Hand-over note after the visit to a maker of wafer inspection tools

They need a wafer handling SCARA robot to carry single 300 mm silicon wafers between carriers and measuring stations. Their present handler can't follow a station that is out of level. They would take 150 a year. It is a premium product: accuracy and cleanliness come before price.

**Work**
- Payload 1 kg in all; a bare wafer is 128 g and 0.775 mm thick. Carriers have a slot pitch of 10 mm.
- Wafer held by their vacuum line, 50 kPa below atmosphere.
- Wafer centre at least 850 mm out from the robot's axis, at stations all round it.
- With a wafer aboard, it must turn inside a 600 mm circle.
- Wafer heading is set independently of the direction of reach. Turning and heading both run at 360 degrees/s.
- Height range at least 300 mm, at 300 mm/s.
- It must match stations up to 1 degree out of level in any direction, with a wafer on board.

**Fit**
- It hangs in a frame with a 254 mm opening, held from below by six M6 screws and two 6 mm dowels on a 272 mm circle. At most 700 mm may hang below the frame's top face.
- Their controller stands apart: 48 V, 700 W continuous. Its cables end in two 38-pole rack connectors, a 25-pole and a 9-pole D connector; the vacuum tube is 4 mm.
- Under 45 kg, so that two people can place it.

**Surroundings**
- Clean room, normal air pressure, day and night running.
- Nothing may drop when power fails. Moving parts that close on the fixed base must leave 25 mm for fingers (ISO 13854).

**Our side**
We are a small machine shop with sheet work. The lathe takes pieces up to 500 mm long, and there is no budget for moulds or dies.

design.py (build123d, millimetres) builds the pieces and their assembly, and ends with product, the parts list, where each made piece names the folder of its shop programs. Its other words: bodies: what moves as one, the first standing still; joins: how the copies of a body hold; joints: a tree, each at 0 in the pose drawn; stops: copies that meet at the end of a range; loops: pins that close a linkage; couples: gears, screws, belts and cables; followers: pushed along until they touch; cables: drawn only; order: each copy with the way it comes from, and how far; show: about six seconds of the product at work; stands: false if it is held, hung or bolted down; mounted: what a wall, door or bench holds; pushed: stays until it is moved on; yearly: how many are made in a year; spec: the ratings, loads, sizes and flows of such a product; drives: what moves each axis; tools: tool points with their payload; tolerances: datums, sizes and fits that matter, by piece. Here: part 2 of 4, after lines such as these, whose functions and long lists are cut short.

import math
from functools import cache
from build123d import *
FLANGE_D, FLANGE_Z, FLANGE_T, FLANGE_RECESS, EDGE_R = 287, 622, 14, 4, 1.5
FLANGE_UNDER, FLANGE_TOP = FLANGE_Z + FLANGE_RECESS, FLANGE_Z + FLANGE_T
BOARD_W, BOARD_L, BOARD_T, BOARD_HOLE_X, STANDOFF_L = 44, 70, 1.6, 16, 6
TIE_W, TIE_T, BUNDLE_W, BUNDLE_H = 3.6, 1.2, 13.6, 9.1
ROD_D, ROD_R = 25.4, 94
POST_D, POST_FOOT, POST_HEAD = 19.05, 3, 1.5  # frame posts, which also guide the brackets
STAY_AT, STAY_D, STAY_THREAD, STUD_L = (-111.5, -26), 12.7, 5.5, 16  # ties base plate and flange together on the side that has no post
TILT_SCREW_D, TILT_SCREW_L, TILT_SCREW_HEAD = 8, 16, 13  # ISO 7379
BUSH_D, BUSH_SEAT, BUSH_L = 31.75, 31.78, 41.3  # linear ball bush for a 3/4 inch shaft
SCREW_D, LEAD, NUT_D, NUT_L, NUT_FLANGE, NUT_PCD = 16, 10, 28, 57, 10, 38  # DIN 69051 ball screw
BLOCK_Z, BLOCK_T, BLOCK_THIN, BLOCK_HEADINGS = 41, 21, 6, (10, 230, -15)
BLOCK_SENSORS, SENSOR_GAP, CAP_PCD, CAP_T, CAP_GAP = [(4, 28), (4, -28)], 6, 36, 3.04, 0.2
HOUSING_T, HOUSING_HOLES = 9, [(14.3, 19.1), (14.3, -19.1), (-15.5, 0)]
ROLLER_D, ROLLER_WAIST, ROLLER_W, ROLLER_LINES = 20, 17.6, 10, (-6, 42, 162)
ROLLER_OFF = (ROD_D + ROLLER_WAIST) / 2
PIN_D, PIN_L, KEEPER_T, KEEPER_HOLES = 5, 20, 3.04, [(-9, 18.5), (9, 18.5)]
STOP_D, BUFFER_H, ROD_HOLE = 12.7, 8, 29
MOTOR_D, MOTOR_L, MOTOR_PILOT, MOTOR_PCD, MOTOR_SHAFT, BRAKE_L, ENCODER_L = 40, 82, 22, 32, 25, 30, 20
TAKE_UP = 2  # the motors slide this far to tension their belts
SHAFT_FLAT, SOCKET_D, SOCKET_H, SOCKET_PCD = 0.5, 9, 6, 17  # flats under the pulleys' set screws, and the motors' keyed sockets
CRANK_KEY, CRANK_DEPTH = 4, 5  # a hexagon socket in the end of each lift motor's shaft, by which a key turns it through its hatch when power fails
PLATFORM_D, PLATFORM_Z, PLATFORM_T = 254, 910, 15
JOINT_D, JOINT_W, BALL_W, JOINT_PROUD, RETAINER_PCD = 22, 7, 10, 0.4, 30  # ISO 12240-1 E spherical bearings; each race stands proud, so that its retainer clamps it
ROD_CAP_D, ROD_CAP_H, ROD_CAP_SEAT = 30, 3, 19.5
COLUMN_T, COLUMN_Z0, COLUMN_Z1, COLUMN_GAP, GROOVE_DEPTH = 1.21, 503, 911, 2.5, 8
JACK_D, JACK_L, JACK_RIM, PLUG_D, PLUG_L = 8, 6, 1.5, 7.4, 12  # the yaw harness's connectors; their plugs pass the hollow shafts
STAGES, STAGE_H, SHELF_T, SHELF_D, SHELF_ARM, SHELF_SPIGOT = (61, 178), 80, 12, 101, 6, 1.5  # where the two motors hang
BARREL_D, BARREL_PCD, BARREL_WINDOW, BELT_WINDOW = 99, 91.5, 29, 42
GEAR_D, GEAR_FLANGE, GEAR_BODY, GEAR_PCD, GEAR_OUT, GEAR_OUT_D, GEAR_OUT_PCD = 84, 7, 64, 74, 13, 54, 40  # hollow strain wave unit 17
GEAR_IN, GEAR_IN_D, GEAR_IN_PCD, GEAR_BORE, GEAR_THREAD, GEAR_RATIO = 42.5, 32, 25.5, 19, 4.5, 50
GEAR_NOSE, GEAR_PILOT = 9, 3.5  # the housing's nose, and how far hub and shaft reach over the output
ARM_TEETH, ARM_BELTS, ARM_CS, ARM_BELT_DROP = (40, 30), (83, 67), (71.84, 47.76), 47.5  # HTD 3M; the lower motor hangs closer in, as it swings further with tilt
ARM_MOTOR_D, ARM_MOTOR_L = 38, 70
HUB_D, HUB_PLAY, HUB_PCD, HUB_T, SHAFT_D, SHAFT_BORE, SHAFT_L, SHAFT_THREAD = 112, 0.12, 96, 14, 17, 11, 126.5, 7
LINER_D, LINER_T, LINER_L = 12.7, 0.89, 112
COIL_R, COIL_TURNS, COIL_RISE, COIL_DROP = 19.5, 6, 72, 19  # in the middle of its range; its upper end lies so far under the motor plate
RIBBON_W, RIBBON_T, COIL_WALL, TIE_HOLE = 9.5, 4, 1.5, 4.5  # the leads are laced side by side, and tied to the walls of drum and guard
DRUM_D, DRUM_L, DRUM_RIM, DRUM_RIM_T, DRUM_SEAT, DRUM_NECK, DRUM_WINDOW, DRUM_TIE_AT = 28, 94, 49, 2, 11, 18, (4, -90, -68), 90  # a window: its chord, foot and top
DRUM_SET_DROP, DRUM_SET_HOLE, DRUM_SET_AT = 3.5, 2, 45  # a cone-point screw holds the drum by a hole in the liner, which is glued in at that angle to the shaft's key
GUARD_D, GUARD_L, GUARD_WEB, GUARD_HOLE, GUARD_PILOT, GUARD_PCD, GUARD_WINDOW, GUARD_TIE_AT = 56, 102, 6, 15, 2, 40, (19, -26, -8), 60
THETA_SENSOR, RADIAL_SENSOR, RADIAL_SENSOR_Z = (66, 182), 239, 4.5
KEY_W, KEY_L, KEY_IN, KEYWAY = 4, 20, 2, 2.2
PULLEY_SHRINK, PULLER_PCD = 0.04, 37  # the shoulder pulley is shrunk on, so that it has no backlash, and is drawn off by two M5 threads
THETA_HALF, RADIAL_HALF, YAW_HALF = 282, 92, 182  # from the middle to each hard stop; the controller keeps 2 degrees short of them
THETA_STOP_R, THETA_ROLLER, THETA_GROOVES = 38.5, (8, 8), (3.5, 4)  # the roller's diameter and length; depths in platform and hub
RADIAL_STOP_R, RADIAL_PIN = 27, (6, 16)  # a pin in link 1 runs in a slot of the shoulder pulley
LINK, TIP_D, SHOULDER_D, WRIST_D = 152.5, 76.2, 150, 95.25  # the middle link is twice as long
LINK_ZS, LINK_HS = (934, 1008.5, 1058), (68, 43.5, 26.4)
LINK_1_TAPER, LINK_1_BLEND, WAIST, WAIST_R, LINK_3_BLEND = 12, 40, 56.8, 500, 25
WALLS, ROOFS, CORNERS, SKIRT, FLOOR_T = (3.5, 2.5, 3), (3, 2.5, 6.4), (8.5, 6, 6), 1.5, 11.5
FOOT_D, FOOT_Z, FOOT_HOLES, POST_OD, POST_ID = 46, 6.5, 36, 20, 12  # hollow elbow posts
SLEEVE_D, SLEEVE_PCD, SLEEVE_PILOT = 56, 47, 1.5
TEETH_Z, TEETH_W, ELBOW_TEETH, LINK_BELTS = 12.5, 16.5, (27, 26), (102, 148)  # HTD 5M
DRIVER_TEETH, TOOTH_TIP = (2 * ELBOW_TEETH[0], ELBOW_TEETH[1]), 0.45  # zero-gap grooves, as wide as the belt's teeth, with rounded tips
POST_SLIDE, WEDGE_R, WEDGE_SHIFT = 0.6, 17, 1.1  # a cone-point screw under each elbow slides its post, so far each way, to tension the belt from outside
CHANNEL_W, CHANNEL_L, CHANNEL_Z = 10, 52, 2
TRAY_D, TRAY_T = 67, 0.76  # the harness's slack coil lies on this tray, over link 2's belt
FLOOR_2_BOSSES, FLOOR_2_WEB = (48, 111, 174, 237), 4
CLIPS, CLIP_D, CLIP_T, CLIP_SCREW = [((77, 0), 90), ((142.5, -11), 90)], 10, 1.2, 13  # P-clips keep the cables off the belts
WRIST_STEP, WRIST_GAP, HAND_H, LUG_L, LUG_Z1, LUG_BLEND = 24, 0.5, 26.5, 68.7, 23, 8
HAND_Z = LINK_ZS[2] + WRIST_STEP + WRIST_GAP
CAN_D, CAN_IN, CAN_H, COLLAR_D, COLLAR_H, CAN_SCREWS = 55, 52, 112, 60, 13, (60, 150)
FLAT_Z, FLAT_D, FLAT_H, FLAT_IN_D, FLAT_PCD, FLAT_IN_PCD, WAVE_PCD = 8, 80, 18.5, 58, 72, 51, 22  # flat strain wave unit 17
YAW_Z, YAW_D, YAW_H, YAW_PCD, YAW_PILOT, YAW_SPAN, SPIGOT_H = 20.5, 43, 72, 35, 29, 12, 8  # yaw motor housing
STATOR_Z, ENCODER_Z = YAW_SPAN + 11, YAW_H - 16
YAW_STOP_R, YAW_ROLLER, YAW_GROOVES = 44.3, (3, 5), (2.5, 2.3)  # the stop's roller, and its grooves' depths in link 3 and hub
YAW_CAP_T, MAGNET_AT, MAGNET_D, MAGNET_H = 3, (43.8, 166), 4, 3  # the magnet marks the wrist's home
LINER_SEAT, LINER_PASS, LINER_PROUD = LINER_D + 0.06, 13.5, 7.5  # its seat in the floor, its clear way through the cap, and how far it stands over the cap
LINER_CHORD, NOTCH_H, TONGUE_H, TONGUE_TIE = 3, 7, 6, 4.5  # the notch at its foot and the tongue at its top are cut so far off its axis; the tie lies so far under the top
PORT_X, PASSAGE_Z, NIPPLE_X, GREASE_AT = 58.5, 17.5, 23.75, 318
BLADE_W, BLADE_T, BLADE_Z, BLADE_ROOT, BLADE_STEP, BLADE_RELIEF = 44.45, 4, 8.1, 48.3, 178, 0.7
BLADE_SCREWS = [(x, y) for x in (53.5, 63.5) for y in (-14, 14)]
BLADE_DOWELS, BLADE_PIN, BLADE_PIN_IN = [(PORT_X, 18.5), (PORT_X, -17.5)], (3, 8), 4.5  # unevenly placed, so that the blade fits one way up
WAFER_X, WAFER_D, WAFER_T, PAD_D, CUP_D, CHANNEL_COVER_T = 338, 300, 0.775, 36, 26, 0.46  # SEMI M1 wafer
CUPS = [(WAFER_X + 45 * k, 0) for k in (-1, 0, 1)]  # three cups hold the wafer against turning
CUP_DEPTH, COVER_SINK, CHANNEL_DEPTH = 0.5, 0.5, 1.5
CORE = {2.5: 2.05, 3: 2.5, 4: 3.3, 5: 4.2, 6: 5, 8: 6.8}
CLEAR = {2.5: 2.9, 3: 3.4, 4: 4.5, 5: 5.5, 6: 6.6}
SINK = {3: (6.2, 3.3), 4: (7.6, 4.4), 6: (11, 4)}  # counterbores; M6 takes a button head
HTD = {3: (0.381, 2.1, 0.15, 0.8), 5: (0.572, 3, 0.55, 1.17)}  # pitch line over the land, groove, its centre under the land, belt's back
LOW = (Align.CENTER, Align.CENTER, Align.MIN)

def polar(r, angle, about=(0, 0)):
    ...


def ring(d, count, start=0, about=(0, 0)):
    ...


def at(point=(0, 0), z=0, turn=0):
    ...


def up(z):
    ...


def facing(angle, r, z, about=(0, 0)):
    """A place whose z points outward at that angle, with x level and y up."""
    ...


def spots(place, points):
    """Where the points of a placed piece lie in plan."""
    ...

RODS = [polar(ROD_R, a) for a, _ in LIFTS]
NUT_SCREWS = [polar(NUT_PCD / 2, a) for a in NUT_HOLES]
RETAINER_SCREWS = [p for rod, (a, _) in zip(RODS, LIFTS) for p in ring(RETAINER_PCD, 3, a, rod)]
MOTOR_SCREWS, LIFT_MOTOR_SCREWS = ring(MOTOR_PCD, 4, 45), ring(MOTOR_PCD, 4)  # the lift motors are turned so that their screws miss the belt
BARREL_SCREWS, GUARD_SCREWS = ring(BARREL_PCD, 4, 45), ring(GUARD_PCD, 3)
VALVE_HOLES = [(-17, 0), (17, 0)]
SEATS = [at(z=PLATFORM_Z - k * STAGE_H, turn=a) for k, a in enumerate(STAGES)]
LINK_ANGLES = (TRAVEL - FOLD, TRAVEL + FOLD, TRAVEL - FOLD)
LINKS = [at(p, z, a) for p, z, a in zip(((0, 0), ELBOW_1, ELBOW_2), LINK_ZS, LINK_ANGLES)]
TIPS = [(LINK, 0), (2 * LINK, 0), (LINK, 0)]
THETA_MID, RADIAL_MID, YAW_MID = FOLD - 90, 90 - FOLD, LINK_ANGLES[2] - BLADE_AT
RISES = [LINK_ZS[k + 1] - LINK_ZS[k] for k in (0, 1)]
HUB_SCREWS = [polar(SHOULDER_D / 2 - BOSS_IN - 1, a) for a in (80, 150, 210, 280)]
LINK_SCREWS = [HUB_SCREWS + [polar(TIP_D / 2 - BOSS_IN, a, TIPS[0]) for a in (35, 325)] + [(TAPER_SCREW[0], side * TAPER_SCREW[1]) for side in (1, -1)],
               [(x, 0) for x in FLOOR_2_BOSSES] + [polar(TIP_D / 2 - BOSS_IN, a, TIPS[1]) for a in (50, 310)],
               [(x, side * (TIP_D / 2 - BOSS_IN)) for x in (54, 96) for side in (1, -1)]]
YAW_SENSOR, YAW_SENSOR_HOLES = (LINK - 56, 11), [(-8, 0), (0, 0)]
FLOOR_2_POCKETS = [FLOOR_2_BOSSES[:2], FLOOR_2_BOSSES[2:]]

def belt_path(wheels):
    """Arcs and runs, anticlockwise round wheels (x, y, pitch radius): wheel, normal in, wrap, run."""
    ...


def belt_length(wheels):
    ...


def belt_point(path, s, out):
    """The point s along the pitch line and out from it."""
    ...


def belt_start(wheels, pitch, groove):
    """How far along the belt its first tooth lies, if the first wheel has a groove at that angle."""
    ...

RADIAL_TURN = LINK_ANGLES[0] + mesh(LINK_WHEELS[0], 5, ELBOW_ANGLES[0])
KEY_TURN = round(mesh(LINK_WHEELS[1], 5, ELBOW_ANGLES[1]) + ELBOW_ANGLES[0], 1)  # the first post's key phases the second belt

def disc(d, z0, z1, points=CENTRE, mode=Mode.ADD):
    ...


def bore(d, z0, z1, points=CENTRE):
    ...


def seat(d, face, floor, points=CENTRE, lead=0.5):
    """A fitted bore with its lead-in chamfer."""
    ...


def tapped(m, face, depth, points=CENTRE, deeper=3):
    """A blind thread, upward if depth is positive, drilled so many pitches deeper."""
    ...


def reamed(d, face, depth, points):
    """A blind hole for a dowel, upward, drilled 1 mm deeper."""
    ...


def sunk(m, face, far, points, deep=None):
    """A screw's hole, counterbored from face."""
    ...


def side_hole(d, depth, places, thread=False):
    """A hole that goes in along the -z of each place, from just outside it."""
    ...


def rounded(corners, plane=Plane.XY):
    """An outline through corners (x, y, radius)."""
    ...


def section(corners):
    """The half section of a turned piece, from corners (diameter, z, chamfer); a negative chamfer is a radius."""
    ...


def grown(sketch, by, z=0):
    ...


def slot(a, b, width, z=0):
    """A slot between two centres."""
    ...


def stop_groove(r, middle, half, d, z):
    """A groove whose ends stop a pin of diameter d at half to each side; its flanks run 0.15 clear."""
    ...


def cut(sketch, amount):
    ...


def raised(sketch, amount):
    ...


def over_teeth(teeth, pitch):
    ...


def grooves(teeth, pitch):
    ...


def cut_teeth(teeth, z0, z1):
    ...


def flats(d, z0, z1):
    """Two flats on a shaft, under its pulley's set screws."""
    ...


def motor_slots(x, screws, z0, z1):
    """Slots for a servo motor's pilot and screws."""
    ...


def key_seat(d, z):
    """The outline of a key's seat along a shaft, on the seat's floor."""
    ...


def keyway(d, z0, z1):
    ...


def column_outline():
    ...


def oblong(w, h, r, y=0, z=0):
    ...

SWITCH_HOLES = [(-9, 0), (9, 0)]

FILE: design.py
def make_platform():
    with BuildPart() as platform:
        disc(PLATFORM_D, 0, PLATFORM_T)
        fillet(platform.edges().sort_by(Axis.Z)[-1], EDGE_R)
        with BuildSketch():  # the column cover's top edge runs free in this groove
            add(grown(column_outline(), 2.1))
            add(grown(column_outline(), -COLUMN_T - 2.1), mode=Mode.SUBTRACT)
        extrude(amount=GROOVE_DEPTH, mode=Mode.SUBTRACT)
        seat(GEAR_BODY, 0, PLATFORM_T)
        tapped(3, 0, 8, ring(GEAR_PCD, 12, STAGES[0]))
        tapped(4, 0, 9, spots(SEATS[0], BARREL_SCREWS))
        seat(JOINT_D, 0, JOINT_W - JOINT_PROUD, RODS)  # all three are fast: at full working tilt each rod flexes by 0.03
        seat(ROD_CAP_SEAT, PLATFORM_T, 0, RODS)
        tapped(3, 0, 8, RETAINER_SCREWS)
        cut(stop_groove(THETA_STOP_R, 0, THETA_HALF / 2, THETA_ROLLER[0], PLATFORM_T - THETA_GROOVES[0]), PLATFORM_T)
        bore(6.5, 0, PLATFORM_T, spots(LINKS[0], HUB_SCREWS))  # a key reaches link 1's screws through these
        bore(5, 0, PLATFORM_T, [polar(*THETA_SENSOR)])
    return platform.part


ROD_CAP_SECTION = [(16, -3, 0.3), (ROD_CAP_SEAT + 0.055, -3, 0.4), (ROD_CAP_SEAT + 0.055, 0), (ROD_CAP_D, 0), (ROD_CAP_D, 1), (14, ROD_CAP_H, -40), (0, ROD_CAP_H), (0, 0), (16, 0)]


def turned(corners):
    with BuildPart() as piece:
        revolve(section(corners), Axis.Z)
    return piece.part


def make_rod_cap():
    return turned(ROD_CAP_SECTION)


# ================================================================ theta and radial drives
BARREL_H = STAGE_H - SHELF_T
BARREL_SECTION = [(GEAR_D + 0.05, 0, 0.5), (BARREL_D, 0, 0.5), (BARREL_D, BARREL_H, 0.5), (GEAR_D + 0.05, BARREL_H, 0.5)]
BARREL_SENSOR = facing(RADIAL_SENSOR, BARREL_D / 2, RADIAL_SENSOR_Z)


def make_drive_barrel():
    with BuildPart() as barrel:
        revolve(section(BARREL_SECTION), Axis.Z)
        bore(CLEAR[4], 0, BARREL_H, BARREL_SCREWS)
        Box(BARREL_D, BELT_WINDOW, BARREL_WINDOW, align=(Align.MIN, Align.CENTER, Align.MIN), mode=Mode.SUBTRACT)  # the belt's window
        side_hole(5, 9, [BARREL_SENSOR])
    return barrel.part


def make_drive_shelf():
    """Carries the theta motor beside its barrel, and the radial reducer and barrel under it."""
    with BuildPart() as shelf:
        disc(SHELF_D, 0, SHELF_T)
        with BuildSketch(Plane.XY.offset(SHELF_T - SHELF_ARM)) as plan:
            Circle(SHELF_D / 2)
            add(slot((0, 0), (ARM_CS[0], 0), ARM_MOTOR_D + 3))
            fillet([v for v in plan.vertices() if 0 < v.X < SHELF_D / 2], 7)
        extrude(amount=SHELF_ARM)
        disc(GEAR_D, SHELF_T, SHELF_T + SHELF_SPIGOT)
        seat(GEAR_BODY, 0, SHELF_T + SHELF_SPIGOT)
        tapped(3, 0, 8, ring(GEAR_PCD, 12, STAGES[1] - STAGES[0]))
        sunk(4, 0, SHELF_T, BARREL_SCREWS, 7)
        tapped(4, 0, 8.2, spots(at(turn=STAGES[1] - STAGES[0]), BARREL_SCREWS))
        motor_slots(ARM_CS[0], MOTOR_SCREWS, SHELF_T - SHELF_ARM, SHELF_T)
    return shelf.part


def make_radial_motor_plate():
    """Slides on the barrel's screws to tension the belt."""
    motor = (ARM_CS[1], 0)
    with BuildPart() as plate:
        with BuildSketch():
            Circle(BARREL_D / 2)
            add(slot((0, 0), motor, ARM_MOTOR_D + 3))
            offset(amount=7)  # out and back, which rounds the inside corners
            offset(amount=-7)
        extrude(amount=SHELF_ARM)
        bore(GEAR_BORE, 0, SHELF_ARM)
        bore(MOTOR_PILOT + 0.1, 0, SHELF_ARM, [motor])
        bore(CLEAR[3], 0, SHELF_ARM, spots(at(motor), MOTOR_SCREWS) + spots(at(turn=180), GUARD_SCREWS))
        for x, y in BARREL_SCREWS:
            cut(slot((x - TAKE_UP / 4, y), (x + TAKE_UP / 4, y), CLEAR[4]), SHELF_ARM)
    return plate.part


INPUT_FACE, INPUT_TEETH_W = 10.5, 11


def input_pulley_section(over=0):
    d = over_teeth(ARM_TEETH[0], 3) + over
    return [(GEAR_BORE, 0, 0.3), (d, 0), (d, INPUT_TEETH_W), (42, INPUT_TEETH_W), (42, INPUT_FACE + 4.5, 0.3), (GEAR_IN_D, INPUT_FACE + 4.5, 0.4), (GEAR_IN_D, INPUT_FACE), (GEAR_BORE, INPUT_FACE)]


def make_input_pulley():
    with BuildPart() as pulley:
        revolve(section(input_pulley_section()), Axis.Z)
        bore(HTD[3][1], 0, INPUT_TEETH_W, grooves(ARM_TEETH[0], 3))
        bore(CLEAR[3], 0, INPUT_FACE, ring(GEAR_IN_PCD, 6))
    return pulley.part


HUB_Z = PLATFORM_Z + GEAR_OUT
HUB_UNDER, HUB_GROOVE_AT = 2.8, -THETA_MID - LINK_ANGLES[0]
OUTPUT_SEAT = [(GEAR_OUT_D + 0.02, 0), (GEAR_OUT_D + 0.02, -GEAR_PILOT, 0.5)]
HUB_SECTION = [(25, 0), *OUTPUT_SEAT, (60, -GEAR_PILOT, 0.3), (60, HUB_UNDER), (HUB_D - HUB_PLAY, HUB_UNDER, 0.3), (HUB_D - HUB_PLAY, HUB_T, 0.5), (26, HUB_T, 0.4), (26, HUB_T - 6), (25, HUB_T - 6)]


def make_shoulder_hub():
    with BuildPart() as hub:
        revolve(section(HUB_SECTION), Axis.Z)
        sunk(3, HUB_T, 0, ring(GEAR_OUT_PCD, 12), 6)
        bore(4, 0, HUB_T, ring(HUB_PCD, 8, 22.5))
        cut(stop_groove(THETA_STOP_R, HUB_GROOVE_AT, THETA_HALF / 2, THETA_ROLLER[0], HUB_UNDER), THETA_GROOVES[1])
    return hub.part


SHAFT_Z = HUB_Z - STAGE_H
SHAFT_SEAT = STAGE_H + HUB_T - 5
SHAFT_KEY, SHAFT_MARK = STAGE_H + HUB_T + 13, facing(15, 28.5, 3.5)
SHAFT_SECTION = [(LINER_D + 0.06, 0), *OUTPUT_SEAT, (57, -GEAR_PILOT, 0.3), (57, 6, 0.3), (18.4, 6, -1), (18.4, SHAFT_SEAT), (SHAFT_D, SHAFT_SEAT),
                 (SHAFT_D, SHAFT_L, 0.7), (SHAFT_BORE, SHAFT_L, 0.8), (SHAFT_BORE, 6), (LINER_D + 0.06, 6)]


def make_radial_shaft():
    with BuildPart() as shaft:
        revolve(section(SHAFT_SECTION), Axis.Z)
        bore(CLEAR[3], 0, 6, ring(GEAR_OUT_PCD, 12))
        extrude(key_seat(SHAFT_D, SHAFT_KEY), amount=KEY_W, mode=Mode.SUBTRACT)
        side_hole(4, 2, [SHAFT_MARK])  # the home sensor sees this mark
    return shaft.part


def liner_section(length):
    """Keeps the cables off the fast shaft round them."""
    return [(LINER_D - 2 * LINER_T, 0, 0.3), (LINER_D, 0, 0.3), (LINER_D, length, 0.3), (LINER_D - 2 * LINER_T, length, 0.3)]


LINER_HOLE = facing(0, LINER_D / 2, DRUM_SEAT - DRUM_SET_DROP)


def make_shoulder_liner():
    with BuildPart() as liner:
        revolve(section(liner_section(LINER_L)), Axis.Z)
        side_hole(DRUM_SET_HOLE, 2 * LINER_T, [LINER_HOLE])
    return liner.part


LINER_Z, GUARD_Z = SHAFT_Z + 6 - LINER_L, PLATFORM_Z - STAGE_H - BARREL_H - SHELF_ARM
DRUM_Z, COIL_Z = LINER_Z + DRUM_SEAT, GUARD_Z - COIL_DROP - COIL_RISE
DRUM_BORE, GUARD_BORE = DRUM_D - 2 * COIL_WALL, GUARD_D - 2 * COIL_WALL
DRUM_SECTION = [(SHAFT_BORE, -DRUM_SEAT), (LINER_D + 0.06, -DRUM_SEAT), (LINER_D + 0.06, 0, 0.5), (DRUM_D, 0, 0.5), (DRUM_D, DRUM_RIM_T - DRUM_L), (DRUM_RIM, DRUM_RIM_T - DRUM_L, 0.5),
                (DRUM_RIM, -DRUM_L, 0.3), (DRUM_BORE, -DRUM_L), (DRUM_BORE, -DRUM_NECK), (SHAFT_BORE, 0.3 * (DRUM_BORE - SHAFT_BORE) - DRUM_NECK)]
GUARD_SECTION = [(GUARD_HOLE, GUARD_PILOT), (GEAR_BORE - 0.2, GUARD_PILOT, 0.5), (GEAR_BORE - 0.2, 0), (GUARD_D, 0, 0.5), (GUARD_D, -GUARD_L, 0.3), (GUARD_BORE, -GUARD_L, 0.4),
                 (GUARD_BORE, -GUARD_WEB), (GUARD_HOLE, -GUARD_WEB)]
DRUM_SET = facing(180, DRUM_D / 2, -DRUM_SET_DROP)
DRUM_TIE, GUARD_TIE = facing(DRUM_TIE_AT, DRUM_D / 2, COIL_Z - DRUM_Z), facing(GUARD_TIE_AT, GUARD_D / 2, -COIL_DROP)
DRUM_TIE_HOLES, GUARD_TIE_HOLES = [[tie * Pos(0, side * (RIBBON_W + TIE_T) / 2) for side in (-1, 1)] for tie in (DRUM_TIE, GUARD_TIE)]


def coil_window(chord, z0, z1):
    """The leads pass the wall through this cut across it; tumbling rounds its edges."""
    with Locations((chord, 0, z0)):
        Box(GUARD_D, GUARD_D, z1 - z0, align=(Align.MIN, Align.CENTER, Align.MIN), mode=Mode.SUBTRACT)


def make_coil_drum():
    """Turns with the radial shaft. The leads come down inside it and out at its foot, and their coil stands on its rim."""
    with BuildPart() as drum:
        revolve(section(DRUM_SECTION), Axis.Z)
        coil_window(*DRUM_WINDOW)
        side_hole(TIE_HOLE, 2 * COIL_WALL, DRUM_TIE_HOLES)
        side_hole(3, DRUM_D / 2, [DRUM_SET])
    return drum.part


def make_coil_guard():
    """Bounds the coil as it opens, and keeps it off the motor and the other leads. A key reaches the drum's screw through its window."""
    with BuildPart() as guard:
        revolve(section(GUARD_SECTION), Axis.Z)
        bore(3, -GUARD_WEB, 0, GUARD_SCREWS)
        coil_window(*GUARD_WINDOW)
        side_hole(TIE_HOLE, 2 * COIL_WALL, GUARD_TIE_HOLES)
    return guard.part


# ================================================================ arm
@cache
def link_outline(k):
    r, (x, _) = TIP_D / 2, TIPS[k]
    with BuildSketch() as outline:
        if k == 0:
            tip = polar(r, 90 - LINK_1_TAPER, TIPS[0])
            with BuildLine():
                Polyline((tip[0], -tip[1]), (0, -tip[1] - tip[0] * math.tan(math.radians(LINK_1_TAPER))), (0, tip[1] + tip[0] * math.tan(math.radians(LINK_1_TAPER))), tip)
                ThreePointArc(tip, (x + r, 0), (tip[0], -tip[1]))
            make_face()
            Circle(SHOULDER_D / 2)
            fillet([v for v in outline.vertices() if 0 < v.X < SHOULDER_D / 2 - 1], LINK_1_BLEND)
        elif k == 1:
            run = math.sqrt((WAIST_R + r) ** 2 - (WAIST_R + WAIST / 2) ** 2)
            u, v = polar(r, math.degrees(math.atan2(WAIST_R + WAIST / 2, run)))
            with BuildLine():
                ThreePointArc((u, v), (-r, 0), (u, -v))
                ThreePointArc((x - u, v), (x + r, 0), (x - u, -v))
                for side in (1, -1):
                    RadiusArc((u, side * v), (run, side * WAIST / 2), -side * WAIST_R)
                    Line((run, side * WAIST / 2), (x - run, side * WAIST / 2))
                    RadiusArc((x - run, side * WAIST / 2), (x - u, side * v), -side * WAIST_R)
            make_face()
        else:
            add(slot((0, 0), TIPS[2], TIP_D))
            with Locations(TIPS[2]):
                Circle(WRIST_D / 2)
            fillet([v for v in outline.vertices() if x / 2 < v.X < x and abs(abs(v.Y) - r) < 1e-4], LINK_3_BLEND)
    return outline.sketch


@cache
def link_room(k):
    """The hollow of a link, round the bosses of its screws."""
    edge = link_outline(k).wire()
    with BuildSketch(Plane.XY.offset(FLOOR_T)) as room:
        add(grown(link_outline(k), -WALLS[k]))
        plain = room.vertices()
        for p in LINK_SCREWS[k]:
            gap, near, _ = edge.distance_to_with_closest_points(Vector(p))
            with Locations(Vector(p) + (near - Vector(p)) * (2.7 / gap if gap < 10 else 0)):
                Circle(6 if gap < 10 else 5, mode=Mode.SUBTRACT)
        wall = grown(link_outline(k), -WALLS[k]).wire()
        fillet([v for v in room.vertices() if wall.distance_to(v) < 1e-4 and min(v.distance_to(o) for o in plain) > 1e-4], CORNERS[k])
    return room.sketch


def link_body(k):
    """One piece, hollowed from below; its floor lies in the rebate."""
    with BuildPart() as body:
        raised(link_outline(k), LINK_HS[k])
        fillet(body.faces().sort_by(Axis.Z)[-1].edges(), EDGE_R)
        cut(grown(link_outline(k), -SKIRT), FLOOR_T)
        cut(link_room(k), LINK_HS[k] - ROOFS[k] - FLOOR_T)
        tapped(3, FLOOR_T, 9, LINK_SCREWS[k])
        if k < 2:
            bore(SLEEVE_D + 2, FLOOR_T, LINK_HS[k], [TIPS[k]])
        else:
            bore(FLAT_D + 2, FLOOR_T, LINK_HS[k], [TIPS[k]])
            bore(WRIST_D + 1.4, WRIST_STEP, LINK_HS[k], [TIPS[k]])
            cut(Pos(*TIPS[k]) * stop_groove(YAW_STOP_R, 0, YAW_HALF / 2, YAW_ROLLER[0], WRIST_STEP - YAW_GROOVES[0]), YAW_GROOVES[0])
    return body.part


def make_link_1():
    return link_body(0)


def make_link_2():
    return link_body(1)


def make_link_3():
    return link_body(2)


def post_slot(centre, width, z=0):
    return slot(polar(POST_SLIDE, 180, centre), polar(POST_SLIDE, 0, centre), width, z)

def link_floor(k):
    tip = TIPS[k]
    with BuildPart() as floor:
        raised(grown(link_outline(k), -SKIRT - 0.1), FLOOR_T)
        sunk(3, 0, FLOOR_T, LINK_SCREWS[k])
        cut(slot((tip[0] - CHANNEL_L, 0), tip, CHANNEL_W, CHANNEL_Z), FLOOR_T)  # cable and tube pass under the next joint
        if k == 0:
            seat(HUB_D, 0, HUB_Z + HUB_T - LINK_ZS[0])
            bore(30, 0, FLOOR_T)
            sunk(4, FLOOR_T, 0, ring(HUB_PCD, 8, 22.5))
            tapped(3, 0, 7, [(-THETA_SENSOR[0], 0)])
            bore(RADIAL_PIN[0] - 0.02, 0, FLOOR_T, [(-RADIAL_STOP_R, 0)])
        else:
            seat(SLEEVE_D + 0.04, 0, SLEEVE_PILOT)
            bore(36, 0, FLOOR_T)
            sunk(4, FLOOR_T, 0, ring(SLEEVE_PCD, 6))
        if k < 2:
            cut(post_slot(tip, FOOT_D + 0.04, FOOT_Z), FLOOR_T)
            for p in ring(FOOT_HOLES, 6, 30, tip):
                cut(post_slot(p, CLEAR[3]), FOOT_Z)
                cut(post_slot(p, SINK[3][0]), SINK[3][1])
            bore(6, 0, FOOT_Z, [polar(WEDGE_R, 0, tip)])
            tapped(4, FLOOR_T, -8, [polar(CLIP_SCREW, CLIPS[k][1], CLIPS[k][0])], 2.5)
        else:
            bore(FLAT_D + 3, FLAT_Z + 1.5, FLOOR_T, [tip])
            seat(FLAT_IN_D, FLAT_Z + 1.5, FLAT_Z, [tip])
            seat(LINER_SEAT, FLAT_Z, CHANNEL_Z, [tip])
            sunk(3, 0, FLAT_Z, ring(FLAT_IN_PCD, 6, 30, tip))
            tapped(2.5, FLOOR_T, -6, spots(at(YAW_SENSOR), YAW_SENSOR_HOLES))
        if k == 1:
            for a, b in FLOOR_2_POCKETS:
                cut(Pos((a + b) / 2, 0) * oblong(b - a - 14, 40, 7, z=FLOOR_2_WEB), FLOOR_T)
    return floor.part


def make_link_1_floor():
    return link_floor(0)


def make_link_2_floor():
    return link_floor(1)


def make_link_3_floor():
    return link_floor(2)


PULLEY_TOP = TEETH_Z + TEETH_W
POST_TOPS = (RISES[0] + PULLEY_TOP + TRAY_T + 6, RISES[1] + SLEEVE_PILOT + 6.5)
POST_KEY, POST_THREADS = RISES[0] + 15, (7, 7.5)


def elbow_post_section(k):
    """Both mouths are rounded for the harness."""
    return [(POST_ID, FOOT_Z, -3), (FOOT_D, FOOT_Z, 0.5), (FOOT_D, FLOOR_T, 0.3), (23.5, FLOOR_T), (23.5, TEETH_Z), (POST_OD, TEETH_Z), (POST_OD, POST_TOPS[k], 0.7), (POST_ID, POST_TOPS[k], -2.5)]


def elbow_post(k):
    with BuildPart() as post:
        revolve(section(elbow_post_section(k)), Axis.Z)
        bore(3, FOOT_Z, FLOOR_T, ring(FOOT_HOLES, 6, 30 - (KEY_TURN, 0)[k]))
        seat(4, FOOT_Z, FLOOR_T, [polar(WEDGE_R - WEDGE_SHIFT, -(KEY_TURN, 0)[k])], 1)  # the cone-point screw bears on this countersink
        if k == 0:
            extrude(key_seat(POST_OD, POST_KEY), amount=KEY_W, mode=Mode.SUBTRACT)
    return post.part


def make_elbow_1_post():
    return elbow_post(0)


def make_elbow_2_post():
    return elbow_post(1)


def sleeve_section(k, over=1):
    d, top = over_teeth(ELBOW_TEETH[k], 5) + over, RISES[k] + SLEEVE_PILOT
    return [(32, TEETH_Z, 0.4), (d, TEETH_Z), (d, PULLEY_TOP), (SLEEVE_D, PULLEY_TOP, 0.5), (SLEEVE_D, top, 0.4), (32, top, 0.4), (32, top - 7), (29, top - 7), (29, TEETH_Z + 7), (32, TEETH_Z + 7)]


def sleeve(k):
    """Carries the next link on two angular contact bearings, back to back; its lower end is the belt's pulley."""
    with BuildPart() as piece:
        revolve(section(sleeve_section(k)), Axis.Z)
        cut_teeth(ELBOW_TEETH[k], TEETH_Z, PULLEY_TOP)
        tapped(4, RISES[k] + SLEEVE_PILOT, -9.5, ring(SLEEVE_PCD, 6))
    return piece.part


def spacer_section(hole, d, length):
    """Stands between two inner rings."""
    return [(hole + 0.1, 0), (d, 0, 0.2), (d, length, 0.2), (hole + 0.1, length)]


def elbow_spacer_section(k):
    """As long as the land in its sleeve, so that the locknut gives the matched bearings the preload that is ground into them."""
    return spacer_section(POST_OD, 23.5, RISES[k] + SLEEVE_PILOT - TEETH_Z - 14)


def make_elbow_1_spacer():
    return turned(elbow_spacer_section(0))


def make_elbow_2_spacer():
    return turned(elbow_spacer_section(1))


def make_elbow_1_sleeve():
    return sleeve(0)


def make_elbow_2_sleeve():
    return sleeve(1)


def keyed_pulley_section(k, over=1):
    """The shoulder's pulley (0) and the first elbow's (1); each stands on a bearing's inner ring."""
    hole, nose, foot = ((SHAFT_D - PULLEY_SHRINK, 19.8, HUB_Z + HUB_T - LINK_ZS[0]), (POST_OD + 0.02, 23.5, SLEEVE_PILOT))[k]
    d = over_teeth(DRIVER_TEETH[k], 5)
    return [(hole, foot, 0.3), (nose, foot), (nose, foot + 1), (28, foot + 1, 0.3), (28, TEETH_Z - 0.7), (round(d + 5.4), TEETH_Z - 0.7), (round(d + 5.4), TEETH_Z + 0.5), (d + over, TEETH_Z + 0.5),
            (d + over, PULLEY_TOP), (hole, PULLEY_TOP, 0.5)]


RADIAL_SLOT_AT = 180 + LINK_ANGLES[0] - RADIAL_TURN - RADIAL_MID


def keyed_pulley(k):
    with BuildPart() as pulley:
        revolve(section(keyed_pulley_section(k)), Axis.Z)
        cut_teeth(DRIVER_TEETH[k], TEETH_Z + 0.5, PULLEY_TOP)
        keyway((SHAFT_D, POST_OD)[k], 0, PULLEY_TOP)
        if k == 0:
            cut(stop_groove(RADIAL_STOP_R, RADIAL_SLOT_AT, RADIAL_HALF, RADIAL_PIN[0], 0), PULLEY_TOP)
            bore(18, 0, PULLEY_TOP, [polar(RADIAL_STOP_R, RADIAL_SLOT_AT + a) for a in (130, 180, 230)])
            tapped(5, PULLEY_TOP, -11, ring(PULLER_PCD, 2, RADIAL_SLOT_AT + 90))
    return pulley.part


def make_shoulder_pulley():
    return keyed_pulley(0)


def make_elbow_pulley():
    return keyed_pulley(1)


def make_coil_tray():
    with BuildPart() as tray:
        disc(TRAY_D, 0, TRAY_T)
        bore(POST_OD + 0.3, 0, TRAY_T)
    return tray.part


# ================================================================ wrist
FLAT_TOP = FLAT_Z + FLAT_H - WRIST_STEP - WRIST_GAP
LUG_Z0, HUB_WEB, PASSAGE_L = BLADE_Z + BLADE_T, 13.5, LUG_L - NIPPLE_X + 1.5
PASSAGE, GREASE_HOLE = facing(0, LUG_L, PASSAGE_Z), facing(GREASE_AT, WRIST_D / 2, 4.8)


def make_wrist_hub():
    with BuildPart() as hub:
        disc(WRIST_D, 0, HAND_H)
        fillet(hub.edges().sort_by(Axis.Z)[-1], EDGE_R)
        with BuildSketch(Plane.XY.offset(LUG_Z0)) as lug:
            Circle(WRIST_D / 2)
            Rectangle(LUG_L, BLADE_W, align=(Align.MIN, Align.CENTER))
            fillet([v for v in lug.vertices() if 0 < v.X < WRIST_D / 2 - 1], LUG_BLEND)
        extrude(amount=LUG_Z1 - LUG_Z0)
        disc(CAN_IN - 0.06, HAND_H, HAND_H + SPIGOT_H)
        seat(YAW_D + 0.4, HAND_H + SPIGOT_H, YAW_Z)
        seat(FLAT_D, 0, FLAT_TOP)
        bore(44, 0, HUB_WEB)
        bore(YAW_PILOT, 0, YAW_Z)
        bore(CLEAR[3], HUB_WEB, YAW_Z, ring(YAW_PCD, 4, 45))
        tapped(3, FLAT_TOP, 8, ring(FLAT_PCD, 8, 22.5))
        bore(16, FLAT_TOP, 20, ring(63, 8)[1:7])
        tapped(3, LUG_Z0, 7, BLADE_SCREWS)
        reamed(BLADE_PIN[0] - 0.02, LUG_Z0, BLADE_PIN_IN + 0.5, BLADE_DOWELS)
        cut(stop_groove(YAW_STOP_R, 0, YAW_HALF / 2, YAW_ROLLER[0], 0), YAW_GROOVES[1])
        bore(MAGNET_D + 0.1, 0, MAGNET_H + 0.1, [polar(*MAGNET_AT)])
        bore(2.55, PASSAGE_Z, HAND_H + SPIGOT_H, [(NIPPLE_X, 0)])  # the vacuum passage: nipple, cross hole and port
        side_hole(CORE[5], PASSAGE_L, [PASSAGE])
        side_hole(5, 6, [PASSAGE])
        bore(2.5, LUG_Z0, PASSAGE_Z, [(PORT_X, 0)])
        bore(6.3, LUG_Z0, LUG_Z0 + 0.8, [(PORT_X, 0)])
        side_hole(3, WRIST_D / 2 - 20, [GREASE_HOLE])
    return hub.part


CAN_SECTION = [(CAN_IN, 0, 0.5), (COLLAR_D, 0, 0.3), (COLLAR_D, COLLAR_H, -EDGE_R), (CAN_D, COLLAR_H), (CAN_D, CAN_H, -EDGE_R), (0, CAN_H), (0, CAN_H - 3), (50, CAN_H - 3), (50, 98), (CAN_IN, 98)]
CAN_HOLES = [facing(a, COLLAR_D / 2, SPIGOT_H / 2) for a in CAN_SCREWS]


def make_motor_can():
    with BuildPart() as can:
        revolve(section(CAN_SECTION), Axis.Z)
        side_hole(3, 5, CAN_HOLES)
    return can.part


YAW_SECTION = [(25.99, -3, 0.3), (YAW_PILOT - 0.04, -3, 0.5), (YAW_PILOT - 0.04, 0), (YAW_D, 0, 0.5), (YAW_D, YAW_H, 0.3), (40.05, YAW_H, 0.4), (40.05, STATOR_Z), (39, STATOR_Z), (39, YAW_SPAN + 5),
               (26, YAW_SPAN + 5, 0.4), (26, YAW_SPAN), (24, YAW_SPAN), (24, 5), (25.99, 5)]
YAW_CAP_SECTION = [(LINER_PASS, -6, 0.4), (40, -6, 0.5), (40, 0), (YAW_D, 0), (YAW_D, YAW_CAP_T, 0.5), (LINER_PASS, YAW_CAP_T)]
YAW_CAP_HOLES = [facing(a, YAW_D / 2, YAW_H - 3) for a in (90, 270)]
YAW_CAP_THREADS = [up(-YAW_H) * hole * up(20 - YAW_D / 2) for hole in YAW_CAP_HOLES]
READER_HOLES, LEAD_HOLE = ring(21, 2, 45), (-14.5, 0)
YAW_FOOT = LINK_ZS[2] + FLAT_Z + 11 - HAND_Z - YAW_Z
YAW_SHAFT_SECTION = [(14, YAW_FOOT, 0.3), (28, YAW_FOOT, 0.4), (28, YAW_FOOT + 5, 0.3), (19.8, YAW_FOOT + 5), (19.8, 0), (17, 0), (17, YAW_SPAN + 7), (16.96, YAW_SPAN + 7.2),
                     (16.96, ENCODER_Z + 6, 0.4), (14, ENCODER_Z + 6, 0.3)]
LINER_TOP = YAW_H + YAW_CAP_T + LINER_PROUD
YAW_LINER_L = HAND_Z + YAW_Z + LINER_TOP - LINK_ZS[2] - CHANNEL_Z


def make_yaw_housing():
    with BuildPart() as housing:
        revolve(section(YAW_SECTION), Axis.Z)
        tapped(3, 0, 7, ring(YAW_PCD, 4, 45))
        side_hole(CLEAR[2.5], 3, YAW_CAP_HOLES)
    return housing.part


def make_yaw_cap():
    with BuildPart() as cap:
        revolve(section(YAW_CAP_SECTION), Axis.Z)
        bore(CLEAR[2.5], -6, YAW_CAP_T, READER_HOLES)
        bore(JACK_D, -6, YAW_CAP_T, [LEAD_HOLE])
        side_hole(2.5, 5.5, YAW_CAP_THREADS, True)
    return cap.part


def make_yaw_shaft():
    with BuildPart() as shaft:
        revolve(section(YAW_SHAFT_SECTION), Axis.Z)
        bore(3, YAW_FOOT, YAW_FOOT + 5, ring(WAVE_PCD + 1, 4))
    return shaft.part


def yaw_spacer_section(k):
    return spacer_section(SHAFT_D, 19.8, (YAW_SPAN - 5, STATOR_Z - YAW_SPAN - 7)[k])


def make_yaw_spacer():
    return turned(yaw_spacer_section(0))


def make_rotor_spacer():
    return turned(yaw_spacer_section(1))


def make_wrist_liner():
    """The leads come in from the floor's channel through the notch at its foot; tumbling rounds its edges."""
    with BuildPart() as liner:
        revolve(section(liner_section(YAW_LINER_L)), Axis.Z)
        for x, z, high in ((-LINER_CHORD, 0, NOTCH_H), (LINER_CHORD, YAW_LINER_L - TONGUE_H, TONGUE_H)):
            with Locations((x, 0, z)):
                Box(LINER_D, 2 * LINER_D, high, align=(Align.MAX, Align.CENTER, Align.MIN), mode=Mode.SUBTRACT)
    return liner.part


def make_blade():
    """Of steel: 1 kg sinks the middle cup by 1.7 mm and tips it by 0.6 degrees, which the lift's tilt takes out."""
    with BuildPart() as blade:
        tip = CUPS[-1][0] + BLADE_W / 2 + 2
        raised(rounded([(BLADE_ROOT, -BLADE_W / 2, 1), (tip, -BLADE_W / 2, 20), (tip, BLADE_W / 2, 20), (BLADE_ROOT, BLADE_W / 2, 1)]), BLADE_T)
        with Locations((BLADE_STEP, 0, BLADE_T - BLADE_RELIEF)):  # only the pads touch the wafer
            Box(WAFER_D, 2 * BLADE_W, BLADE_T, align=(Align.MIN, Align.CENTER, Align.MIN), mode=Mode.SUBTRACT)
        disc(PAD_D, 1, BLADE_T, CUPS)
        bore(CUP_D, BLADE_T - CUP_DEPTH, BLADE_T, CUPS)
        cut(slot((PORT_X, 0), CUPS[-1], 10), COVER_SINK)  # the vacuum channel and its cover's recess
        cut(slot((PORT_X, 0), CUPS[-1], 4), CHANNEL_DEPTH)
        bore(2.5, 0, BLADE_T, [(PORT_X, 0), *CUPS])
        bore(CLEAR[3], 0, BLADE_T, BLADE_SCREWS)
        bore(BLADE_PIN[0] + 0.02, 0, BLADE_T, BLADE_DOWELS[:1])
        cut(slot(*[polar(0.4, a, BLADE_DOWELS[1]) for a in (90, 270)], BLADE_PIN[0] + 0.02), BLADE_T)
    return blade.part


def make_channel_cover():
    with BuildPart() as cover:
        raised(slot((PORT_X, 0), CUPS[-1], 9.7), CHANNEL_COVER_T)
    return cover.part


# ================================================================ bought pieces
def socket(across, z0, z1):
    with BuildSketch(Plane.XY.offset(z0)) as hexagon:
        RegularPolygon(across / 2, 6, major_radius=False)
    cut(hexagon.sketch, z1 - z0)


@cache
def make_cap_screw(m, length):
    head, key = {2.5: (4.5, 2), 3: (5.5, 2.5), 4: (7, 3), 5: (8.5, 4), 6: (10, 5)}[m]
    with BuildPart() as screw:
        revolve(section([(0, -length), (m, -length, 0.12 * m), (m, 0), (head, 0), (head, m, 0.09 * m), (0, m)]), Axis.Z)
        socket(key, 0.45 * m, m)
    return screw.part


@cache
def make_button_screw(m, length):
    head, high, key = {2.5: (4.7, 1.4, 1.5), 3: (5.7, 1.65, 2), 4: (7.6, 2.2, 2.5), 5: (9.5, 2.75, 3), 6: (10.5, 3.3, 4)}[m]
    with BuildPart() as screw:
        revolve(section([(0, -length), (m, -length, 0.12 * m), (m, 0), (head, 0), (head, 0.2 * high), (0.8 * head, 0.65 * high), (0.45 * head, high), (0, high)]), Axis.Z)
        socket(key, 0.35 * high, high)
    return screw.part


@cache
def make_hexagon_screw(m, length):
    with BuildPart() as screw:
        add(make_nut(m, 5.5, 2))
        revolve(section([(0, -length), (m, -length, 0.12 * m), (m, 2), (0, 2)]), Axis.Z)
    return screw.part


@cache
def make_set_screw(m, length):
    with BuildPart() as screw:
        revolve(section([(0, -length), (m, -length, 0.12 * m), (m, 0), (0, 0)]), Axis.Z)
        socket(m / 2, -0.4 * length, 0)
    return screw.part


@cache
def make_cone_screw(m, length):
    """Its cone of 90 degrees points up, and would end on z = 0."""
    with BuildPart() as screw:
        revolve(section([(0, -m / 8), (m / 4, -m / 8), (m, -m / 2), (m, -length - m / 8), (0, -length - m / 8)]), Axis.Z)
        socket(m / 2, -length - m / 8, -0.6 * length - m / 8)
    return screw.part


def make_tilt_screw():
    with BuildPart() as screw:
        revolve(section([(0, -11), (6, -11, 0.6), (6, -2.6), (4.6, -2.6), (4.6, 0), (TILT_SCREW_D, 0), (TILT_SCREW_D, TILT_SCREW_L), (TILT_SCREW_HEAD, TILT_SCREW_L),
                         (TILT_SCREW_HEAD, TILT_SCREW_L + 5.5, 0.5), (0, TILT_SCREW_L + 5.5)]), Axis.Z)
        socket(4, TILT_SCREW_L + 2.2, TILT_SCREW_L + 5.5)
    return screw.part


def make_stud():
    return turned([(0, -STUD_L), (6, -STUD_L, 0.6), (6, 0), (0, 0)])


@cache
def make_pin(d, length):
    """A dowel, or a bearing roller."""
    return turned([(0, 0), (d, 0, min(0.1 * d, 0.4)), (d, length, min(0.1 * d, 0.4)), (0, length)])


@cache
def make_ring(hole, d, length):
    """A washer, spacer, bush or nipple."""
    with BuildPart() as piece:
        disc(d, 0, length)
        bore(hole, 0, length)
    return piece.part


@cache
def make_inner_ring(hole, d, width):
    return make_ring(hole, round(hole + 0.32 * (d - hole), 1), width)


@cache
def make_outer_ring(hole, d, width):
    inner = round(hole + 0.32 * (d - hole), 1) + 0.1
    return turned([(inner, 0.3), (d - 0.3 * (d - hole), 0.3), (d - 0.3 * (d - hole), 0), (d, 0, 0.2), (d, width, 0.2), (d - 0.3 * (d - hole), width), (d - 0.3 * (d - hole), width - 0.3), (inner, width - 0.3)])


@cache
def make_locknut(m, d, high):
    with BuildPart() as nut:
        revolve(section([(m, 0), (m + 3.5, 0), (d, 1), (d, high, 0.3), (m, high)]), Axis.Z)
        with Locations((0, 0, 0)), PolarLocations(d / 2, 4):
            Box(4, 4, high, align=LOW, mode=Mode.SUBTRACT)
    return nut.part


@cache
def make_key():
    with BuildPart() as key:
        raised(slot((0, (KEY_W - KEY_L) / 2), (0, (KEY_L - KEY_W) / 2), KEY_W), KEY_W)
    return key.part


SCREW_Z = BLOCK_Z + BLOCK_T + CAP_GAP
SCREW_L = FLANGE_UNDER - HOUSING_T + 2 - SCREW_Z


def make_ball_screw():
    with BuildPart() as screw:
        revolve(section([(0, -45.5), (10, -45.5, 0.5), (10, -26.5), (12, -26.5, 0.5), (12, 0), (SCREW_D, 0, 0.3), (SCREW_D, SCREW_L, 0.8), (10, SCREW_L), (10, SCREW_L + 6, 0.5), (0, SCREW_L + 6)]), Axis.Z)
        flats(10, -45.5, -27.2)
    return screw.part


def make_ball_nut():
    with BuildPart() as nut:
        disc(48, -NUT_FLANGE, 0)
        Box(48, 40, 2 * NUT_FLANGE, mode=Mode.INTERSECT)
        revolve(section([(0, 0), (NUT_D, 0), (NUT_D, NUT_L - NUT_FLANGE, 0.8), (0, NUT_L - NUT_FLANGE)]), Axis.Z)
        bore(CLEAR[5], -NUT_FLANGE, 0, NUT_SCREWS)
        bore(SCREW_D + 0.4, -NUT_FLANGE, NUT_L)
    return nut.part


def make_ball_bush():
    return turned([(POST_D, 0, 0.5), (BUSH_D, 0, 0.6), (BUSH_D, BUSH_L, 0.6), (POST_D, BUSH_L, 0.5)])


def make_roller():
    with BuildPart() as roller:
        disc(ROLLER_D, -ROLLER_W / 2, ROLLER_W / 2)
        Torus(ROLLER_OFF, ROD_D / 2, mode=Mode.SUBTRACT)
        bore(9.1, -ROLLER_W, ROLLER_W)
    return roller.part


def make_roller_race():
    with BuildPart() as race:
        disc(9, -ROLLER_W / 2 - 0.45, ROLLER_W / 2 + 0.45)
        bore(PIN_D, -ROLLER_W, ROLLER_W)
    return race.part


def make_joint_ball():
    with BuildPart() as ball:
        Sphere(9)
        Box(20, 20, BALL_W, mode=Mode.INTERSECT)
        bore(12, -BALL_W, BALL_W)
    return ball.part


def make_joint_race():
    with BuildPart() as race:
        revolve(section([(10, -JOINT_W / 2), (JOINT_D, -JOINT_W / 2, 0.3), (JOINT_D, JOINT_W / 2, 0.3), (10, JOINT_W / 2)]), Axis.Z)
        Sphere(9, mode=Mode.SUBTRACT)
    return race.part


def make_buffer():
    return turned([(0, -10), (4, -10, 0.4), (4, 0), (12, 0), (12, BUFFER_H, -1), (0, BUFFER_H)])


@cache
def make_motor(d, length):
    """Its face lies on z = 0, and its shaft points down."""
    with BuildPart() as case:
        revolve(section([(8.1, -2), (MOTOR_PILOT, -2, 0.3), (MOTOR_PILOT, 0), (d, 0, 0.5), (d, length), (0, length), (0, length - 5), (8.1, length - 5),
                         (8.1, length - 15), (19, length - 15), (19, 14), (8.1, 14)]), Axis.Z)
        bore(3, 0, 7, MOTOR_SCREWS)
    return case.part


@cache
def make_motor_shaft(length, key=0):
    with BuildPart() as shaft:
        revolve(section([(0, -MOTOR_SHAFT), (8, -MOTOR_SHAFT, 0.5), (8, 14.1), (18, 14.1), (18, length - 15.1), (8, length - 15.1), (8, length - 5.1), (0, length - 5.1)]), Axis.Z)
        flats(8, -MOTOR_SHAFT, -5)
        if key:
            socket(key, -MOTOR_SHAFT, CRANK_DEPTH - MOTOR_SHAFT)
    return shaft.part


def make_brake():
    return turned([(0, 0), (MOTOR_D, 0, 0.6), (MOTOR_D, BRAKE_L, 0.6), (0, BRAKE_L)])


@cache
def make_encoder(sockets):
    """Its cap carries the motor's keyed sockets: power, encoder and brake."""
    with BuildPart() as encoder:
        revolve(section([(0, 0), (32, 0), (32, ENCODER_L, -2), (0, ENCODER_L)]), Axis.Z)
        disc(SOCKET_D, ENCODER_L, ENCODER_L + SOCKET_H, ring(SOCKET_PCD, sockets))
        bore(SOCKET_D - 3, ENCODER_L + 1, ENCODER_L + SOCKET_H, ring(SOCKET_PCD, sockets))
        bore(1.4, ENCODER_L + 1, ENCODER_L + SOCKET_H, ring(SOCKET_PCD + SOCKET_D - 3, sockets))
    return encoder.part


PULLEY_MID = 13.85  # from a stock pulley's hub end to the middle of its teeth
STOCK_PULLEYS = {40: (0, 28, 10, 5), 30: (32, 20, 8, 4), 24: (26, 16, 8, 4)}  # flanges, hub, bore, set screws


@cache
def make_pulley(teeth):
    flange, hub, hole, m = STOCK_PULLEYS[teeth]
    d = over_teeth(teeth, 3)
    with BuildPart() as pulley:
        rim = [(flange, 7.5), (flange, 8.7), (d, 8.7), (d, 19), (flange, 19), (flange, 20.2), (hole, 20.2)] if flange else [(d, 7.5), (d, 19), (hole, 19)]
        revolve(section([(hole, 0), (hub, 0), (hub, 7.5), *rim]), Axis.Z)
        bore(HTD[3][1], 8.7 if flange else 7.5, 19, grooves(teeth, 3))
        side_hole(m, hub / 2, [facing(a, hub / 2, 3.75) for a in (0, 90)])
    return pulley.part


@cache
def make_pulley_screws(teeth):
    _, hub, hole, m = STOCK_PULLEYS[teeth]
    with BuildPart() as screws:
        with Locations(*[facing(a, hub / 2, 3.75) for a in (0, 90)]):
            add(make_set_screw(m, (hub - hole) / 2 + SHAFT_FLAT))
    return screws.part


def make_belt(wheels, pitch, teeth, width, groove=0):
    land, tooth, under, back = HTD[pitch]
    path, step, start = belt_path(wheels), belt_length(wheels) / teeth, belt_start(wheels, pitch, groove)
    half, inside, outside, s = (0.5 if pitch == 5 else 0.42) * tooth, [], [], 0
    for k in range(teeth):  # the teeth are drawn without their root fillets
        a, b, c, d, e, f = [belt_point(path, start + k * step + u, -h) for u, h in ((-half, land - 0.04), (-half, land + under), (0, land + under + half), (half, land + under),
                                                                                    (half, land - 0.04), (step - half, land - 0.04))]
        inside += [Edge.make_line(a, b), Edge.make_three_point_arc(b, c, d), Edge.make_line(d, e), Edge.make_line(e, f)]
    for (_, _, r), _, wrap, run in path:
        a, b, c, d = [belt_point(path, s + u, back) for u in (0, r * wrap / 2, r * wrap, r * wrap + run)]
        outside += [Edge.make_three_point_arc(a, b, c), Edge.make_line(c, d)]
        s += r * wrap + run
    with BuildPart() as belt:
        extrude(Face(Wire(outside), [Wire(inside)]), amount=width / 2, both=True)
    return belt.part


def make_reducer_housing():
    """The upper face of its flange lies on z = 0."""
    low = 7 - GEAR_IN
    with BuildPart() as case:
        revolve(section([(24.9, low), (GEAR_BODY, low, 0.8), (GEAR_BODY, -GEAR_FLANGE), (GEAR_D, -GEAR_FLANGE, 0.3), (GEAR_D, 0), (GEAR_BODY, 0), (GEAR_BODY, GEAR_NOSE, 0.8),
                         (GEAR_OUT_D + 0.9, GEAR_NOSE), (GEAR_OUT_D + 0.9, -5), (24.9, -5)]), Axis.Z)
        bore(3.5, -GEAR_FLANGE, 0, ring(GEAR_PCD, 12))
    return case.part


def make_reducer_output():
    with BuildPart() as output:
        revolve(section([(24.9, -4.7), (GEAR_OUT_D, -4.7, 0.5), (GEAR_OUT_D, GEAR_OUT, 0.2), (24.9, GEAR_OUT)]), Axis.Z)
        bore(3, GEAR_OUT - GEAR_THREAD, GEAR_OUT, ring(GEAR_OUT_PCD, 12))
    return output.part


def make_reducer_input():
    with BuildPart() as shaft:
        revolve(section([(GEAR_BORE, -GEAR_IN), (GEAR_IN_D, -GEAR_IN, 0.3), (GEAR_IN_D, 6.6 - GEAR_IN), (24, 6.6 - GEAR_IN), (24, GEAR_OUT - 0.5), (GEAR_BORE, GEAR_OUT - 0.5)]), Axis.Z)
        bore(3, -GEAR_IN, GEAR_THREAD - GEAR_IN, ring(GEAR_IN_PCD, 6))
    return shaft.part


def make_circular_spline():
    with BuildPart() as spline:
        revolve(section([(45, 0), (FLAT_IN_D, 0, 0.3), (FLAT_IN_D, 2), (62, 2), (62, 17.2), (45, 17.2)]), Axis.Z)
        bore(3, 0, 7, ring(FLAT_IN_PCD, 6, 30))
    return spline.part


def make_flexspline():
    """The hat-shaped flexspline, with the outer ring of its crossed roller bearing."""
    with BuildPart() as spline:
        revolve(section([(62.2, 2), (FLAT_D, 2, 0.3), (FLAT_D, FLAT_H, 0.3), (43.4, FLAT_H), (43.4, 4), (44.8, 4), (44.8, 17.4), (62.2, 17.4)]), Axis.Z)
        sunk(3, 2, FLAT_H, ring(FLAT_PCD, 8, 22.5), 3.5)
    return spline.part


def make_wave_generator():
    with BuildPart() as plug:
        revolve(section([(14, 5), (43.2, 5), (43.2, 12), (28, 12), (28, 11), (14, 11)]), Axis.Z)
        bore(CLEAR[3], 5, 11, ring(WAVE_PCD + 1, 4))
    return plug.part


FRAMELESS_MOTOR_OD = 40  # stator's outer diameter
FRAMELESS_MOTOR_STACK = 24  # length of the lamination stack
FRAMELESS_MOTOR_LEN = 31.2  # stator's length over both end windings
FRAMELESS_MOTOR_GAP_D = 25.5  # stator's inner diameter
FRAMELESS_MOTOR_GAP = 0.4  # air gap between rotor and stator
FRAMELESS_MOTOR_BORE = 17  # rotor's bore
FRAMELESS_MOTOR_RIM = 1.5  # bare rim on the stack's end faces, outside the windings
FRAMELESS_MOTOR_SLOTS = 12  # stator slots
FRAMELESS_MOTOR_POLES = 14  # rotor poles
FRAMELESS_MOTOR_WIRE = 1.2  # phase lead's outer diameter


def make_frameless_motor_stack():
    with BuildPart() as stack:
        with Locations((0, 0, FRAMELESS_MOTOR_STACK / 2)):
            Cylinder(FRAMELESS_MOTOR_OD / 2, FRAMELESS_MOTOR_STACK)
            Cylinder(FRAMELESS_MOTOR_GAP_D / 2, FRAMELESS_MOTOR_STACK, mode=Mode.SUBTRACT)
        with Locations((0, 0, FRAMELESS_MOTOR_STACK / 2)):
            with PolarLocations(FRAMELESS_MOTOR_GAP_D / 2, FRAMELESS_MOTOR_SLOTS):
                Box(2.4, 1.2, FRAMELESS_MOTOR_STACK, mode=Mode.SUBTRACT)  # slot mouths between the teeth
    return stack.part


def make_frameless_motor_windings():
    tall = (FRAMELESS_MOTOR_LEN - FRAMELESS_MOTOR_STACK) / 2
    outer, inner = FRAMELESS_MOTOR_OD / 2 - FRAMELESS_MOTOR_RIM, FRAMELESS_MOTOR_GAP_D / 2 + 1.3
    with BuildPart() as windings:
        for z in (-tall / 2, FRAMELESS_MOTOR_STACK + tall / 2):
            with Locations((0, 0, z)):
                Cylinder(outer, tall)
                Cylinder(inner, tall, mode=Mode.SUBTRACT)
        ends = windings.edges().filter_by(GeomType.CIRCLE).group_by(Axis.Z)
        chamfer(ends[0] + ends[-1], tall * 0.3)
        for z in (-tall, FRAMELESS_MOTOR_STACK + tall):
            with Locations((0, 0, z)):
                with PolarLocations((outer + inner) / 2, FRAMELESS_MOTOR_SLOTS):
                    Box(outer - inner + 2, 0.5 + FRAMELESS_MOTOR_OD / 150, tall * 1.5, mode=Mode.SUBTRACT)  # between the coils
    return windings.part

def make_frameless_motor_rotor():
    outer = FRAMELESS_MOTOR_GAP_D / 2 - FRAMELESS_MOTOR_GAP
    with BuildPart() as rotor:
        with Locations((0, 0, FRAMELESS_MOTOR_STACK / 2)):
            Cylinder(outer, FRAMELESS_MOTOR_STACK + 4)  # the magnets stand 2 mm out at each end
            Cylinder(FRAMELESS_MOTOR_BORE / 2, FRAMELESS_MOTOR_STACK + 4, mode=Mode.SUBTRACT)
            with PolarLocations(outer, FRAMELESS_MOTOR_POLES):
                Box((outer - FRAMELESS_MOTOR_BORE / 2) * 1.1, 0.5, FRAMELESS_MOTOR_STACK + 4, mode=Mode.SUBTRACT)  # between the magnets
    return rotor.part


def make_frameless_motor_leads():
    top = (FRAMELESS_MOTOR_LEN + FRAMELESS_MOTOR_STACK) / 2
    mid = (FRAMELESS_MOTOR_OD / 2 - FRAMELESS_MOTOR_RIM + FRAMELESS_MOTOR_GAP_D / 2 + 1.3) / 2
    with BuildPart() as leads:
        for k in (-1, 0, 1):  # three phases; the first 15 mm of about 300
            with Locations(Location((0, 0, 0), (0, 0, 180 + (k + 0.5) * 360 / FRAMELESS_MOTOR_SLOTS)) * Location((mid, 0, top + 7.5))):
                Cylinder(FRAMELESS_MOTOR_WIRE / 2, 15)
    return leads.part


def make_encoder_reader():
    with BuildPart() as reader:
        add(make_ring(14, 27, 3.2))
        bore(2.5, 0, 3.2, READER_HOLES)
    return reader.part


@cache
def make_sensor(length):
    """Its sensing face lies on z = 0."""
    return turned([(0, -length), (5, -length, 0.5), (5, 0, 0.3), (0, 0)])


def block(w, h, high, m, points):
    with BuildPart() as piece:
        raised(oblong(w, h, 1), high)
        bore(CLEAR[m], 0, high, points)
    return piece.part


def make_yaw_sensor():
    return block(28, 8, 6, 2.5, YAW_SENSOR_HOLES)


def make_valve():
    with BuildPart() as valve:
        add(block(42, 16, 5, 3, VALVE_HOLES))
        raised(oblong(26, 15, 1.5, z=5), 16)
        raised(oblong(14, 14, 2, z=21), 20)  # the coil
        disc(8, 21, 28, [(-10, 0), (10, 0)])  # push-in ports
    return valve.part


def make_vacuum_switch():
    with BuildPart() as switch:
        add(block(26, 14, 5, 3, SWITCH_HOLES))
        raised(oblong(11, 14, 1.5, z=5), 24)
    return switch.part


def make_standoff():
    with BuildPart() as standoff:
        with BuildSketch():
            RegularPolygon(2.75, 6, major_radius=False)
        extrude(amount=STANDOFF_L)
        disc(3, -6, 0)
        bore(3, 1, STANDOFF_L)
    return standoff.part
